We need an insert for our bench centrifuge that holds four capped 50 mL conical tubes in one rectangular swinging bucket. Labs want to load it on the bench like a rack, carry it over full, and lift it out after the run with one hand without stirring up the pellets. Tubes should drop in and lift out freely, and a single tube has to stand up without neighbours. The full tube weighs 75 g, is 29.3 mm across and 115 mm tall with its cap, and the cap can be 35.5 mm across. Its bottom is a 15 mm long cone down to a 4 mm flat tip. The bucket is 84 x 106 mm inside with 10 mm upright corners, a flat floor with a 5 mm radius round it, and 70 mm walls. Nothing, tubes included, may stand more than 135 mm above that floor.

It runs at 3,200 x g. Keep it under 250 g empty. People will be rough when they lift it, so allow for 80 N of upward pull in total and a 60 N squeeze. It gets detergent, ethanol, bleach and a 121 °C autoclave, empty. When a tube leaks, the user must be able to open it up by hand and brush it out, without tools.

We expect to sell 3,000 a year. I'd like it to cost us no more than $12 each, with tooling spread over five years. A version for another tube size will follow, so share what you can, and make sure people can tell the two apart from across the room. They also need to see which tube place is number one.

## Design

**What the spin asks for**

At 3,200 x g a 75 g tube, 0.74 N at rest, presses with 0.74 x 3,200 = 2.4 kN. The bucket swings out, so this force runs along the tube towards the bucket's floor. If the tube stood only on its 4 mm tip, 12.6 mm² would carry about 190 MPa and the tip would crush. The cone has to carry the load.

The insert's own mass counts too. Every 100 g of it adds 3.1 kN. Lifting is small by comparison: 4.9 N loaded. For rough handling I take 50 N of pull and 70 N of squeeze on each grip, a little above the brief.

**An open frame instead of a block**

The simplest insert is a block with four deep holes. At 82.5 x 104.5 x 64.5 mm, less the holes, it holds more than 400 cm³, or over 360 g even in unfilled polypropylene. That misses 250 g. Coring it from below saves mass but leaves cells about 60 mm deep that are hard to brush, and the second tube size would need the whole mould again.

A tube needs holding at only two heights. So I use a base with four conical seats, a top plate with four bores, and two side plates between them. The 33 mm gap between base and top plate is open at both short ends, where a brush gets in. The side plates have no seats or bores, so the next version can reuse them. The top plate is blue here and takes another colour there.

**Fitting four caps and a hand**

Across the bucket the tubes stand at 36.5 mm, which leaves 1 mm between two 35.5 mm caps. Handles on the short ends would make the hand span over 100 mm. On the long sides it spans 82 mm, so the side plates rise there into handles 38 mm wide.

These need room between the caps. With 36.5 mm lengthwise as well, a cap could touch the handle's inner face. At 52.5 mm the cap of an upright tube clears the handle's edge by at least 1.4 mm.

The handles end 116 mm above the floor. Each has a finger pocket outside, 3 mm deep, that starts at 71.5 mm, just above the bucket's wall. Fingertips hook under its arch.

**Seats that carry 2.4 kN**

Each seat copies the tube's cone, about 80 degrees included, from a 26 mm mouth to a 4 mm floor, 13 mm deep. Over the 25.7 mm left inside the rounded edge, 2,368 N / 519 mm² = 4.6 MPa. Eight ribs, 3 mm thick, run out from under each seat to the bucket's floor. Their ends cover about 310 mm², so they see 7.6 MPa.

A solid base would bring the whole insert to about 260 g, so it is cored from below under a 3.5 mm deck. The 9.5 mm round on the lower edge leads into the bucket and clears its floor radius, but it moves the foot inward to 36 mm from the middle. The outer rim is therefore 5.5 mm wide and reaches in to 35 mm. A 4.5 mm rim would end at the round and miss the floor.

**A top plate that carries itself**

The top plate weighs 0.46 N and presses with 1.5 kN in the spin. It rests on the side plates' shoulders and on two round bosses on each inner face, and spans 72 mm from one inner face to the other. It is 13 mm thick, with a 2.5 mm deck and 3.5 mm ribs.

I estimate 18 MPa at its worst place. This settles the resin for all three pieces. Unfilled polypropylene is lighter, but would still see about 14 MPa against 10 MPa, a third of its strength. With 30% glass the strength is about 75 MPa and a third is 25 MPa. Aluminium in the same shapes would weigh about 450 g, and bleach pits it.

The bores are 30.3 mm at the underside and widen to 30.6 mm, so a tube has at least 0.5 mm of play a side. A raised pad, 1 mm high, marks the first place.

**Opening by hand, lifting by screws**

The top plate must come off without tools, so it cannot be in the lifting path. Each side plate is held to the base by two 2.5 x 12 mm thread-forming screws from below. At 50 N a handle each screw carries 25 N, with about 8 mm of thread in its boss. Two tabs under each side plate locate it in the base.

The top plate slides down over a dovetail on each side plate, with 0.2 mm of play. The dovetails stop the side plates from spreading, and the plate is a strut against the squeeze.

A bead on a springy arm in each notch clicks into a groove. The arm is 1.1 mm thick and about 10.5 mm long and bends 0.7 mm: 1.5 x 1.1 x 0.7 / 10.5² = 1% strain. I estimate that both beads let go at a pull of about 25 N.

**Three moulds for $12**

Milling or printing needs no tooling, but some 168 cm³ of plastic would take hours of machine time per set. Over five years the moulds are spread over 15,000 sets, so all three pieces are injection moulded.

Base and top plate come from plain two-plate moulds, cored from below, with draft on the main upright faces. Tapered blades form the slits beside the spring arms. Walls moulded onto the base would need slides for the pockets and the beads' grooves. As a separate piece the side plate lies flat in the mould, pocket and dovetail draw straight out, and one slide forms the foot with its tabs and pilot holes. One mould serves both sides. Only the stainless steel screws are bought.

**Putting it together**

Both side plates stand on the base, tabs in their sockets. The top plate slides down the handles until both beads click. The frame is turned over and four screws go in through the base. Last, each insert is tried with four tubes and weighed, so that it can be packed with a partner of equal mass for the opposite bucket.

**Check against the brief**

- Four tubes, free to drop in, each standing alone: met, with a bore and a seat for each. Two of the largest caps can touch when their tubes lean through the play.
- Fit in the bucket: met. The widest piece is 82.5 x 104.5 mm, which leaves 0.75 mm a side.
- Height under 135 mm: met. Capped tubes reach 120.5 mm, the handles 116 mm.
- Under 250 g: met at 195 g.
- 3,200 x g: to be tested. The side plates press on the base just outside its foot, so the rim there bends and needs watching: its stress has to be worked out before release, and the rim stiffened if that exceeds 25 MPa.
- One-handed lift without stirring the pellets: to be tested. The hand spans 82 mm.
- 80 N pull: to be tested, though 25 N a screw is low.
- 60 N squeeze: to be tested. At 70 N in the middle of the handle's round top, the weakest section, at the foot of the pocket, sees 70 x 17.5 / 42 = 29 MPa. Fingertips 10 mm higher, close under the arch, raise this to 46 MPa. Both are above the 25 MPa I allow in the spin, but they last seconds and breaking is near 75 MPa. Repeated squeezes can crack the handle at less, so its fatigue must be calculated too, and the pocket made shallower if it falls short.
- Detergent, ethanol, bleach and 121 °C: the resin suits them, and the screws need a rinse after bleach; warping in the autoclave is to be tested.
- Opening by hand to brush: partly missed. The top plate pulls off and frees the dovetails and grooves, but the seam under each side plate can only be soaked. Before release, the side plates must be welded to the base all round the foot instead of screwed, so that no seam is left; the weld has to be tested for leaks, at 50 N a handle and at the 70 N squeeze, after runs at 3,200 x g and autoclaving. Still to be worked out are how much longer the foot must be moulded for what melts away, and where the squeezed-out plastic goes: the foot overhangs the base by 0.5 mm, and the bucket leaves only 1 mm beyond it. The model doesn't have this weld yet and still shows the screwed joint.
- Shared parts, telling versions apart, first place: met by the side plates, the plate's colour and the pad.
- $12: not costed. The single side plate mould, the plain two-plate moulds and the one bought item serve it; welding the side plates adds a step that has to be costed too.

Some trade-offs remain. The seats drain upside down and the cored undersides drain upright, so the insert must be turned once while drying. A tube with a sharper cone lands on its tip, which would crush in the spin and spill the sample. The instructions therefore name the tubes whose cone fits the seats, 15 mm long down to a 4 mm flat tip, and rule out all others. The top plate's ribs are thicker than its deck and may leave slight sink marks.

design.py (build123d, millimetres) builds the pieces and their assembly, and ends with product, the parts list, where each made piece names the folder of its shop programs. Its other words: joins: how the copies of a body hold; order: each copy with the way it comes from, and how far; yearly: how many are made in a year; spec: the ratings, loads, sizes and flows of such a product.

FILE: design.py
"""Four-place 50 mL conical tube adapter for a rectangular swinging bucket."""
from math import hypot, radians, tan

from build123d import *


DRAFT, BORE_DRAFT = 0.5, 0.7
PITCH_X, PITCH_Y = 36.5, 52.5  # tube places
TUBE_D, TUBE_CONE, TUBE_TIP = 29.3, 15, 4  # tube 50: its diameter, the length of its cone and the flat at its tip
CELL_CORNER, CELL_ROOT = 1.2, 0.8  # radii in the cored undersides

# Base
BASE_W, BASE_L, BASE_H = 81, 103, 18.5
BASE_CORNER, BASE_EDGE = 10, 9.5  # the round lower edge leads into the bucket
FLOOR_FLAT, END_FLAT = 1.5, 0.5  # the underside and the two ends are flats that cut this far into the rounds
SEAT_D, SEAT_EDGE = 26, 0.5  # the seat is the cone of tube 50, and bears its flank and tip
BASE_RIM = 5.5  # reaches in past the round, so that it stands on the bucket's floor and carries the walls
BASE_WALL, BASE_RIB, SEAT_RIB_L = 3.5, 3, 30  # cored and ribbed from below
SCREW_HOLE_D, WELL_D, WELL_WALL, WELL_EDGE = 2.9, 5.2, 2.5, 0.5  # wells for the screw heads, with rounded mouths

# Top plate
TOP_W, TOP_L, TOP_T, TOP_CORNER = 82.5, 104.5, 13, 10
BORE_D, BORE_EDGE = 30.3, 0.5  # tube 50 hole, 30.2 to 31; it widens upward to a rounded mouth
PAD_W, PAD_L, PAD_H, PAD_Y = 5, 10.5, 1, 33  # raised pad beside the first tube place
NOTCH_PLAY = 0.2  # at the back and at each flank of a dovetail
DECK, RIM, END_RIM, SLEEVE, TOP_RIB = 2.5, 3, 4.5, 1.6, 3.5  # cored and ribbed from below
ARM_W, ARM_T, ARM_ROOM = 7.5, 1.1, 6  # a detent arm hangs from the deck at the back of each notch
SLIT_W, SLIT_L, SLIT_ROOT, SHUT_OFF = 1.4, 4, 0.5, 3  # a slit on either side frees the arm, and leans where steel shuts on steel
BEAD, BEAD_LAND, BEAD_LEAD = 0.9, 0.3, 2.5  # its bead leads in from below, and its back of 45 degrees lets go at a pull of about 25 N
GROOVE_PLAY = 0.1  # round the bead, in its groove in the side plate

# Side plate
WALL_X = 36  # from the middle to the inner face
WALL_T, WALL_L, WALL_H = 5, 94.5, 33
BEVEL_T, BEVEL_L = 1.8, 4
TONGUE_W, HANDLE_H = 38, 51.5  # the handle's height above the top plate
POCKET_RIM, POCKET_DEPTH, POCKET_DRAFT, POCKET_FILLET = 3.5, 3, 3, 1
RAMP_START, RAMP_H = 7, 8  # the pocket runs out this far above the top plate
DOVETAIL_ANGLE, DOVETAIL_H = 20, 12.5
DOVETAIL_LEAD = 0.6
BOSS_D, BOSS_PITCH = 5.5, 15
PILOT_D, PILOT_DEPTH, PILOT_LEAD = 2, 9.5, 0.4  # 0.8 of the screw
TAB_T, TAB_L, TAB_H, TAB_X, TAB_DRAFT = 2, 10, 2.5, 1.5, 5  # two tabs under the foot locate it in the base, beside the seats
TAB_PLAY, TAB_END_PLAY = 0.1, 0.2  # a side, in their sockets

# Thread-forming pan-head screw for plastics
SCREW_D, SCREW_L, HEAD_D, HEAD_H = 2.5, 12, 4.8, 2.1

TOP_Z = BASE_H + WALL_H
SIDE_H = WALL_H + TOP_T + HANDLE_H
SEAT_SLOPE = (TUBE_D - TUBE_TIP) / 2 / TUBE_CONE
SEAT_DEPTH = (SEAT_D - TUBE_TIP) / 2 / SEAT_SLOPE
HEAD_Z = BASE_H - BASE_WALL
NOTCH_X = WALL_X - NOTCH_PLAY
TUBES = GridLocations(PITCH_X, PITCH_Y, 2, 2)
SCREWS = GridLocations(2 * WALL_X, BOSS_PITCH, 2, 2)
ON_END = (Align.CENTER, Align.CENTER, Align.MIN)


def dovetail(back, front, play=0):
    """Section of the dovetail between two distances outward from the wall's inner face."""
    root, tip = (TONGUE_W / 2 + play + (WALL_T - x) * tan(radians(DOVETAIL_ANGLE)) for x in (back, front))
    return [(back, -root), (front, -tip), (front, tip), (back, root)]


def make_base():
    """Origin: the middle of the underside."""
    # Cells inside the rim; eight ribs take each seat's load down to the bucket's floor
    with BuildPart() as cells:
        with BuildSketch():
            RectangleRounded(BASE_W - 2 * BASE_RIM, BASE_L + 2 * END_FLAT - 2 * BASE_RIM, BASE_CORNER - BASE_RIM)
            with GridLocations(0, BOSS_PITCH, 1, 2):
                Rectangle(BASE_W, BASE_RIB, mode=Mode.SUBTRACT)
            with SCREWS:
                Circle(WELL_D / 2 + WELL_WALL, mode=Mode.SUBTRACT)
            with TUBES:
                Rectangle(BASE_RIB, 2 * BASE_L, mode=Mode.SUBTRACT)
                Rectangle(2 * BASE_W, BASE_RIB, mode=Mode.SUBTRACT)
                for angle in (45, -45):
                    SlotOverall(SEAT_RIB_L, BASE_RIB, rotation=angle, mode=Mode.SUBTRACT)
            offset(amount=-CELL_CORNER)  # in and out again rounds the corners
            offset(amount=CELL_CORNER)
        extrude(amount=HEAD_Z, taper=DRAFT)
        fillet(cells.edges().group_by(Axis.Z)[-1], CELL_ROOT)
        # A wall stays round each seat, and its tip stands on the bucket's floor
        under_mouth = SEAT_D / 2 + BASE_WALL * hypot(1, SEAT_SLOPE)
        with TUBES:
            Cone(under_mouth - BASE_H * SEAT_SLOPE, under_mouth, BASE_H, align=ON_END, mode=Mode.SUBTRACT)

    with BuildPart() as base:
        with BuildSketch(Plane.XY.offset(BASE_H)):
            RectangleRounded(BASE_W, BASE_L + 2 * END_FLAT, BASE_CORNER)
        extrude(amount=-BASE_H - FLOOR_FLAT, taper=DRAFT)
        fillet(base.edges().group_by(Axis.Z)[0], BASE_EDGE)
        with BuildSketch(Plane.XY.offset(BASE_H)):
            Rectangle(2 * BASE_W, BASE_L)
        extrude(amount=-BASE_H, taper=DRAFT, mode=Mode.INTERSECT)
        with SCREWS:
            Cone(WELL_D / 2 + HEAD_Z * tan(radians(DRAFT)), WELL_D / 2, HEAD_Z, align=ON_END, mode=Mode.SUBTRACT)
        fillet(base.edges(Select.LAST).filter_by_position(Axis.Z, 0, BASE_EDGE / 2), WELL_EDGE)
        with SCREWS:
            Cylinder(SCREW_HOLE_D / 2, BASE_H, align=ON_END, mode=Mode.SUBTRACT)
        with TUBES, Locations((0, 0, BASE_H - SEAT_DEPTH)):
            Cone(TUBE_TIP / 2, SEAT_D / 2, SEAT_DEPTH, align=ON_END, mode=Mode.SUBTRACT)
        fillet(base.edges(Select.LAST).filter_by(GeomType.CIRCLE).group_by(Axis.Z)[-1], SEAT_EDGE)
        # Sockets for the side plates' tabs
        with BuildSketch(Plane.XY.offset(BASE_H)):
            with GridLocations(2 * (WALL_X + TAB_X), PITCH_Y, 2, 2):
                SlotOverall(TAB_L + 2 * TAB_END_PLAY, TAB_T + 2 * TAB_PLAY, rotation=90)
        extrude(amount=-TAB_H - TAB_END_PLAY, taper=TAB_DRAFT, mode=Mode.SUBTRACT)
        add(cells.part, mode=Mode.SUBTRACT)
    return base.part


def make_side_plate():
    """Origin: the middle of the inner face's lower edge; +x is outward."""
    arch_z = SIDE_H - TONGUE_W / 2
    ramp_z = WALL_H + TOP_T + RAMP_START
    # The finger pocket runs out downward on a ramp
    with BuildPart() as pocket:
        with BuildSketch(Plane.YZ.offset(WALL_T)):
            with Locations((0, ramp_z)):
                SlotCenterToCenter(2 * (arch_z - ramp_z), TONGUE_W - 2 * POCKET_RIM, rotation=90)
        extrude(amount=-POCKET_DEPTH, taper=POCKET_DRAFT)
        fillet(pocket.edges().group_by(Axis.X)[0], POCKET_FILLET)
        split(bisect_by=Plane((WALL_T, 0, ramp_z), z_dir=(RAMP_H, 0, POCKET_DEPTH)))

    # The dovetail's chamfered top leads into the top plate's notch
    with BuildPart() as key:
        with BuildSketch(Plane.XY.offset(WALL_H + DOVETAIL_H)):
            Polygon(*dovetail(0, WALL_T), align=None)
        extrude(amount=-TOP_T)
        chamfer(key.edges().group_by(Axis.Z)[-1].filter_by(Axis.Y, reverse=True), DOVETAIL_LEAD)

    with BuildPart() as side:
        with BuildSketch(Plane.YZ):
            Rectangle(WALL_L, WALL_H, align=(Align.CENTER, Align.MIN))
            with Locations((0, (WALL_H + arch_z) / 2)):
                SlotCenterToCenter(arch_z - WALL_H, TONGUE_W, rotation=90)
        extrude(amount=WALL_T)
        # Draft all round, but for the foot, which stands square on the base
        draft(side.faces().filter_by(Axis.X, reverse=True).sort_by(Axis.Z)[1:], Plane.YZ, DRAFT)
        outer = side.faces().sort_by(Axis.X)[-1]
        ends = outer.edges().sort_by(Axis.Y)
        chamfer([ends[0], ends[-1]], BEVEL_L, BEVEL_T, reference=outer)
        add(pocket.part, mode=Mode.SUBTRACT)
        add(key.part)
        # An open V-groove takes the top plate's bead, and drains downward
        with BuildSketch(Plane.XZ.shift_origin((0, 0, WALL_H))):
            depth = BEAD - NOTCH_PLAY + GROOVE_PLAY
            Polygon((0, -BEAD_LEAD), (depth, -BEAD_LAND - GROOVE_PLAY), (depth, 0), (0, depth), align=None)
        extrude(amount=ARM_W / 2 + 2 * NOTCH_PLAY, both=True, mode=Mode.SUBTRACT)
        # Two screw bosses, which also prop the top plate
        with GridLocations(0, BOSS_PITCH, 1, 2):
            Cylinder(BOSS_D / 2, WALL_H, align=ON_END)
            Cone(PILOT_D / 2, PILOT_D / 2 - PILOT_DEPTH * tan(radians(DRAFT)), PILOT_DEPTH, align=ON_END, mode=Mode.SUBTRACT)
        chamfer(side.edges(Select.LAST).filter_by(GeomType.CIRCLE).group_by(Axis.Z)[0], PILOT_LEAD)
        with BuildSketch():
            with Locations((TAB_X, 0)), GridLocations(0, PITCH_Y, 1, 2):
                SlotOverall(TAB_L, TAB_T, rotation=90)
        extrude(amount=-TAB_H, taper=TAB_DRAFT)
    return side.part


def top_outline():
    """The top plate's outline at its underside, with a dovetail notch in each long edge."""
    with BuildSketch() as outline:
        RectangleRounded(TOP_W, TOP_L, TOP_CORNER)
        with PolarLocations(WALL_X, 2):
            Polygon(*dovetail(-NOTCH_PLAY, TOP_W / 2 - WALL_X, NOTCH_PLAY), align=None, mode=Mode.SUBTRACT)
    return outline.sketch


def top_blank():
    """The top plate before it is cored."""
    with BuildPart() as blank:
        extrude(top_outline(), TOP_T)
        draft(blank.faces().filter_by(Axis.Z, reverse=True), Plane.XY, DRAFT)
        with TUBES:
            Cone(BORE_D / 2, BORE_D / 2 + TOP_T * tan(radians(BORE_DRAFT)), TOP_T, align=ON_END, mode=Mode.SUBTRACT)
        fillet(blank.edges(Select.LAST).filter_by(GeomType.CIRCLE).group_by(Axis.Z)[-1], BORE_EDGE)
        with Locations(((TOP_W - PAD_W) / 2 - TOP_T * tan(radians(DRAFT)), PAD_Y, TOP_T)):
            Box(PAD_W, PAD_L, PAD_H, align=ON_END)
    return blank.part


def arm_slits():
    """The four slits beside the detent arms; they widen downward and reach out into the notches."""
    ceiling = Plane.XY.offset(TOP_T - DECK)
    with BuildPart() as slit:
        with BuildSketch(ceiling):
            Rectangle(SLIT_L, SLIT_W)
        extrude(amount=DECK - TOP_T - BEAD_LEAD)
        draft(slit.faces().filter_by(Axis.Z, reverse=True), ceiling, SHUT_OFF)
        fillet(slit.edges().group_by(Axis.Z)[-1].filter_by(Axis.X), SLIT_ROOT)
    with BuildPart() as slits:
        with GridLocations(2 * NOTCH_X - ARM_T, ARM_W + SLIT_W, 2, 2):
            add(slit.part)
    return slits.part


def make_top_plate():
    """Origin: the middle of the underside."""
    # Open cells between the rim and a sleeve round each bore; the end rims span from wall to wall, two ribs from boss to boss
    outline = top_outline()
    with BuildPart() as cells:
        with BuildSketch():
            offset(outline, -RIM, kind=Kind.INTERSECTION)
            Rectangle(TOP_W, TOP_L - 2 * END_RIM, mode=Mode.INTERSECT)
            Rectangle(2 * (NOTCH_X - ARM_T), BOSS_PITCH)
            with GridLocations(0, BOSS_PITCH, 1, 2):
                Rectangle(TOP_W, TOP_RIB, mode=Mode.SUBTRACT)
            # A third rib between them forks round the detent arms
            Rectangle(2 * (NOTCH_X - ARM_ROOM), TOP_RIB, mode=Mode.SUBTRACT)
            with PolarLocations(NOTCH_X - ARM_ROOM, 2):
                Rectangle(TOP_RIB, BOSS_PITCH, mode=Mode.SUBTRACT)
            with TUBES:
                Circle(BORE_D / 2 + SLEEVE, mode=Mode.SUBTRACT)
            # Webs tie the sleeves to each other and to the ribs
            with GridLocations(0, PITCH_Y, 1, 2):
                Rectangle(PITCH_X, SLEEVE, mode=Mode.SUBTRACT)
            with GridLocations(PITCH_X, BOSS_PITCH + TOP_RIB, 2, 2):
                Rectangle(SLEEVE, SLEEVE, mode=Mode.SUBTRACT)
            offset(amount=-CELL_CORNER)  # in and out again rounds the corners
            offset(amount=CELL_CORNER)
        extrude(amount=TOP_T - DECK, taper=DRAFT)
        fillet(cells.edges().group_by(Axis.Z)[-1], CELL_ROOT)

    with BuildPart() as bead:
        with BuildSketch(Plane.XZ.shift_origin((NOTCH_X, 0, 0))):
            Polygon((-ARM_T, 0), (-ARM_T, -BEAD_LEAD), (-ARM_T / 4, -BEAD_LEAD), (BEAD, -BEAD_LAND), (BEAD, 0), (-ARM_T / 2, BEAD + ARM_T / 2), align=None)
        extrude(amount=ARM_W / 2, both=True)

    blank, slits = top_blank(), arm_slits()
    with BuildPart() as plate:
        add(blank)
        add(cells.part, mode=Mode.SUBTRACT)
        with PolarLocations(0, 2):
            add(bead.part)
        add(slits, mode=Mode.SUBTRACT)
    return plate.part


def make_screw():
    with BuildPart() as screw:
        Cylinder(HEAD_D / 2, HEAD_H, align=ON_END)
        fillet(screw.edges().sort_by(Axis.Z)[-1], HEAD_H / 2)
        with Locations((0, 0, -SCREW_L)):
            Cylinder(SCREW_D / 2, SCREW_L, align=ON_END)
    return screw.part


if __name__ == "__main__":
    base, side_plate, top_plate, screw = make_base(), make_side_plate(), make_top_plate(), make_screw()
    assembly = Compound(children=[
        Location((0, 0, 0)) * base,  # Base-1
        Location((WALL_X, 0, BASE_H)) * side_plate,  # Side plate-1
        Location((-WALL_X, 0, BASE_H), (0, 0, 180)) * side_plate,  # Side plate-2
        Location((0, 0, TOP_Z)) * top_plate,  # Top plate-1
        *[place * Location((0, 0, HEAD_Z), (180, 0, 0)) * screw for place in SCREWS],  # Screw
    ])

# In use
RCF, GRAMS = 3200, 195  # design acceleration at the seats, and empty mass
TUBE_WEIGHT, TOP_WEIGHT, SIDE_WEIGHT, BASE_WEIGHT = 0.74, 0.46, 0.27, 0.86  # N: a full tube, the top plate, a side plate, the base
LOADED = round(GRAMS * 0.00981 + 4 * TUBE_WEIGHT, 1)
PULL, PINCH = 50, 70  # N on each handle
TUBE_TRAVEL, BUCKET_TRAVEL = round(WALL_H + TOP_T + SEAT_DEPTH), 100
GRIP = [WALL_X + WALL_T - POCKET_DEPTH, 0, BASE_H + SIDE_H - TONGUE_W / 2]  # floor of a finger pocket
HOOK_X, HOOK_Z = WALL_X + WALL_T - POCKET_DEPTH / 2, BASE_H + SIDE_H - POCKET_RIM  # under its arch

product = {
    "name": "4 x 50 mL conical tube bucket adapter",
    "yearly": 3000,
    "pieces": {  # one glass-filled resin in two colours, for the spin load and a hard pinch on the handles
        "Base": {"folder": "base", "material": "PP-GF30", "finish": "black plastic"},
        "Side plate": {"folder": "side_plate", "material": "PP-GF30", "finish": "black plastic"},
        "Top plate": {"folder": "top_plate", "material": "PP-GF30", "finish": "#52b2e8 plastic"},
        "Screw": {"bought": f"TAPPING {SCREW_D}x{SCREW_L}", "material": "stainless steel 316"},
    },
    "joins": [["Top plate-1", "Side plate-1", "snap"], ["Top plate-1", "Side plate-2", "snap"]],  # the dovetails locate the top plate; the beads keep it on, and let it pull off for washing
    "spec": {
        "size": [TOP_W, TOP_L, BASE_H + SIDE_H],
        "grams": GRAMS,
        "mates": [["Top plate-1", "tube 50 hole"]],
        "wetted": ["Base-1", "Side plate-1", "Side plate-2", "Top plate-1", "Screw-1", "Screw-2", "Screw-3", "Screw-4"],  # only spills and washing wet them, the sample stays in its tubes
        "meets": ["water", "ethanol", "bleach", "autoclave"],
        "range_c": [0, 121],
        "rcf": RCF,
        "loads": [
            # Spinning: a full tube in each seat, and each piece's own mass, which is really spread and lies nearer the rotor's axis
            *[{"on": "Base-1", "newtons": round(TUBE_WEIGHT * RCF), "way": [0, 0, -1], "at": [p.position.X, p.position.Y, BASE_H - SEAT_DEPTH / 2]} for p in TUBES],
            {"on": "Top plate-1", "newtons": round(TOP_WEIGHT * RCF), "way": [0, 0, -1]},
            *[{"on": f"Side plate-{n}", "newtons": round(SIDE_WEIGHT * RCF), "way": [0, 0, -1], "at": [way * (WALL_X + WALL_T / 2), 0, TOP_Z]} for n, way in ((1, 1), (2, -1))],
            {"on": "Base-1", "newtons": round(BASE_WEIGHT * RCF), "way": [0, 0, -1]},
            # Lifting: the pull under each arch, and the pinch
            *[{"on": f"Side plate-{n}", "newtons": PULL, "way": [0, 0, 1], "at": [x, 0, HOOK_Z]} for n, x in ((1, HOOK_X), (2, -HOOK_X))],
            {"on": "Side plate-1", "newtons": PINCH, "way": [-1, 0, 0], "at": GRIP},
        ],
        "acts": [  # the adapter is carried by both handles, of which one is named
            {"act": "tube into hole", "mate": "tube 50", "from": TUBE_TRAVEL, "to": 0, "hold": "Base-1", "by": ["weight of the sample"],
             "curve": [[TUBE_TRAVEL, -TUBE_WEIGHT], [0, -TUBE_WEIGHT]], "source": "worked"},
            {"act": "lift", "mate": "bench", "from": 0, "to": BUCKET_TRAVEL, "grip": "Side plate-1", "at": GRIP, "by": ["weight of four full tubes"],
             "curve": [[0, LOADED], [BUCKET_TRAVEL, LOADED]], "source": "worked"},
            {"act": "lower into bucket", "mate": "bucket", "from": BUCKET_TRAVEL, "to": 0, "grip": "Side plate-1", "at": GRIP, "by": ["weight of four full tubes"],
             "curve": [[BUCKET_TRAVEL, -LOADED], [0, -LOADED]], "source": "worked"},
            {"act": "lift from bucket", "mate": "bucket", "from": 0, "to": BUCKET_TRAVEL, "grip": "Side plate-1", "at": GRIP, "by": ["weight of four full tubes"],
             "curve": [[0, LOADED], [BUCKET_TRAVEL, LOADED]], "source": "worked"},
            {"act": "tube from hole", "mate": "tube 50", "from": 0, "to": TUBE_TRAVEL, "hold": "Top plate-1", "by": ["weight of the sample"],
             "curve": [[0, TUBE_WEIGHT], [TUBE_TRAVEL, TUBE_WEIGHT]], "source": "worked"},
        ],
    },
    "order": [
        {"put": ["Base-1"]},
        {"put": ["Side plate-1", "Side plate-2"], "from": [0, 0, 1], "travel": 20},
        {"put": ["Top plate-1"], "from": [0, 0, 1], "travel": 70},
        {"put": ["Screw-1", "Screw-2", "Screw-3", "Screw-4"], "from": [0, 0, -1], "travel": 35},
    ],
}
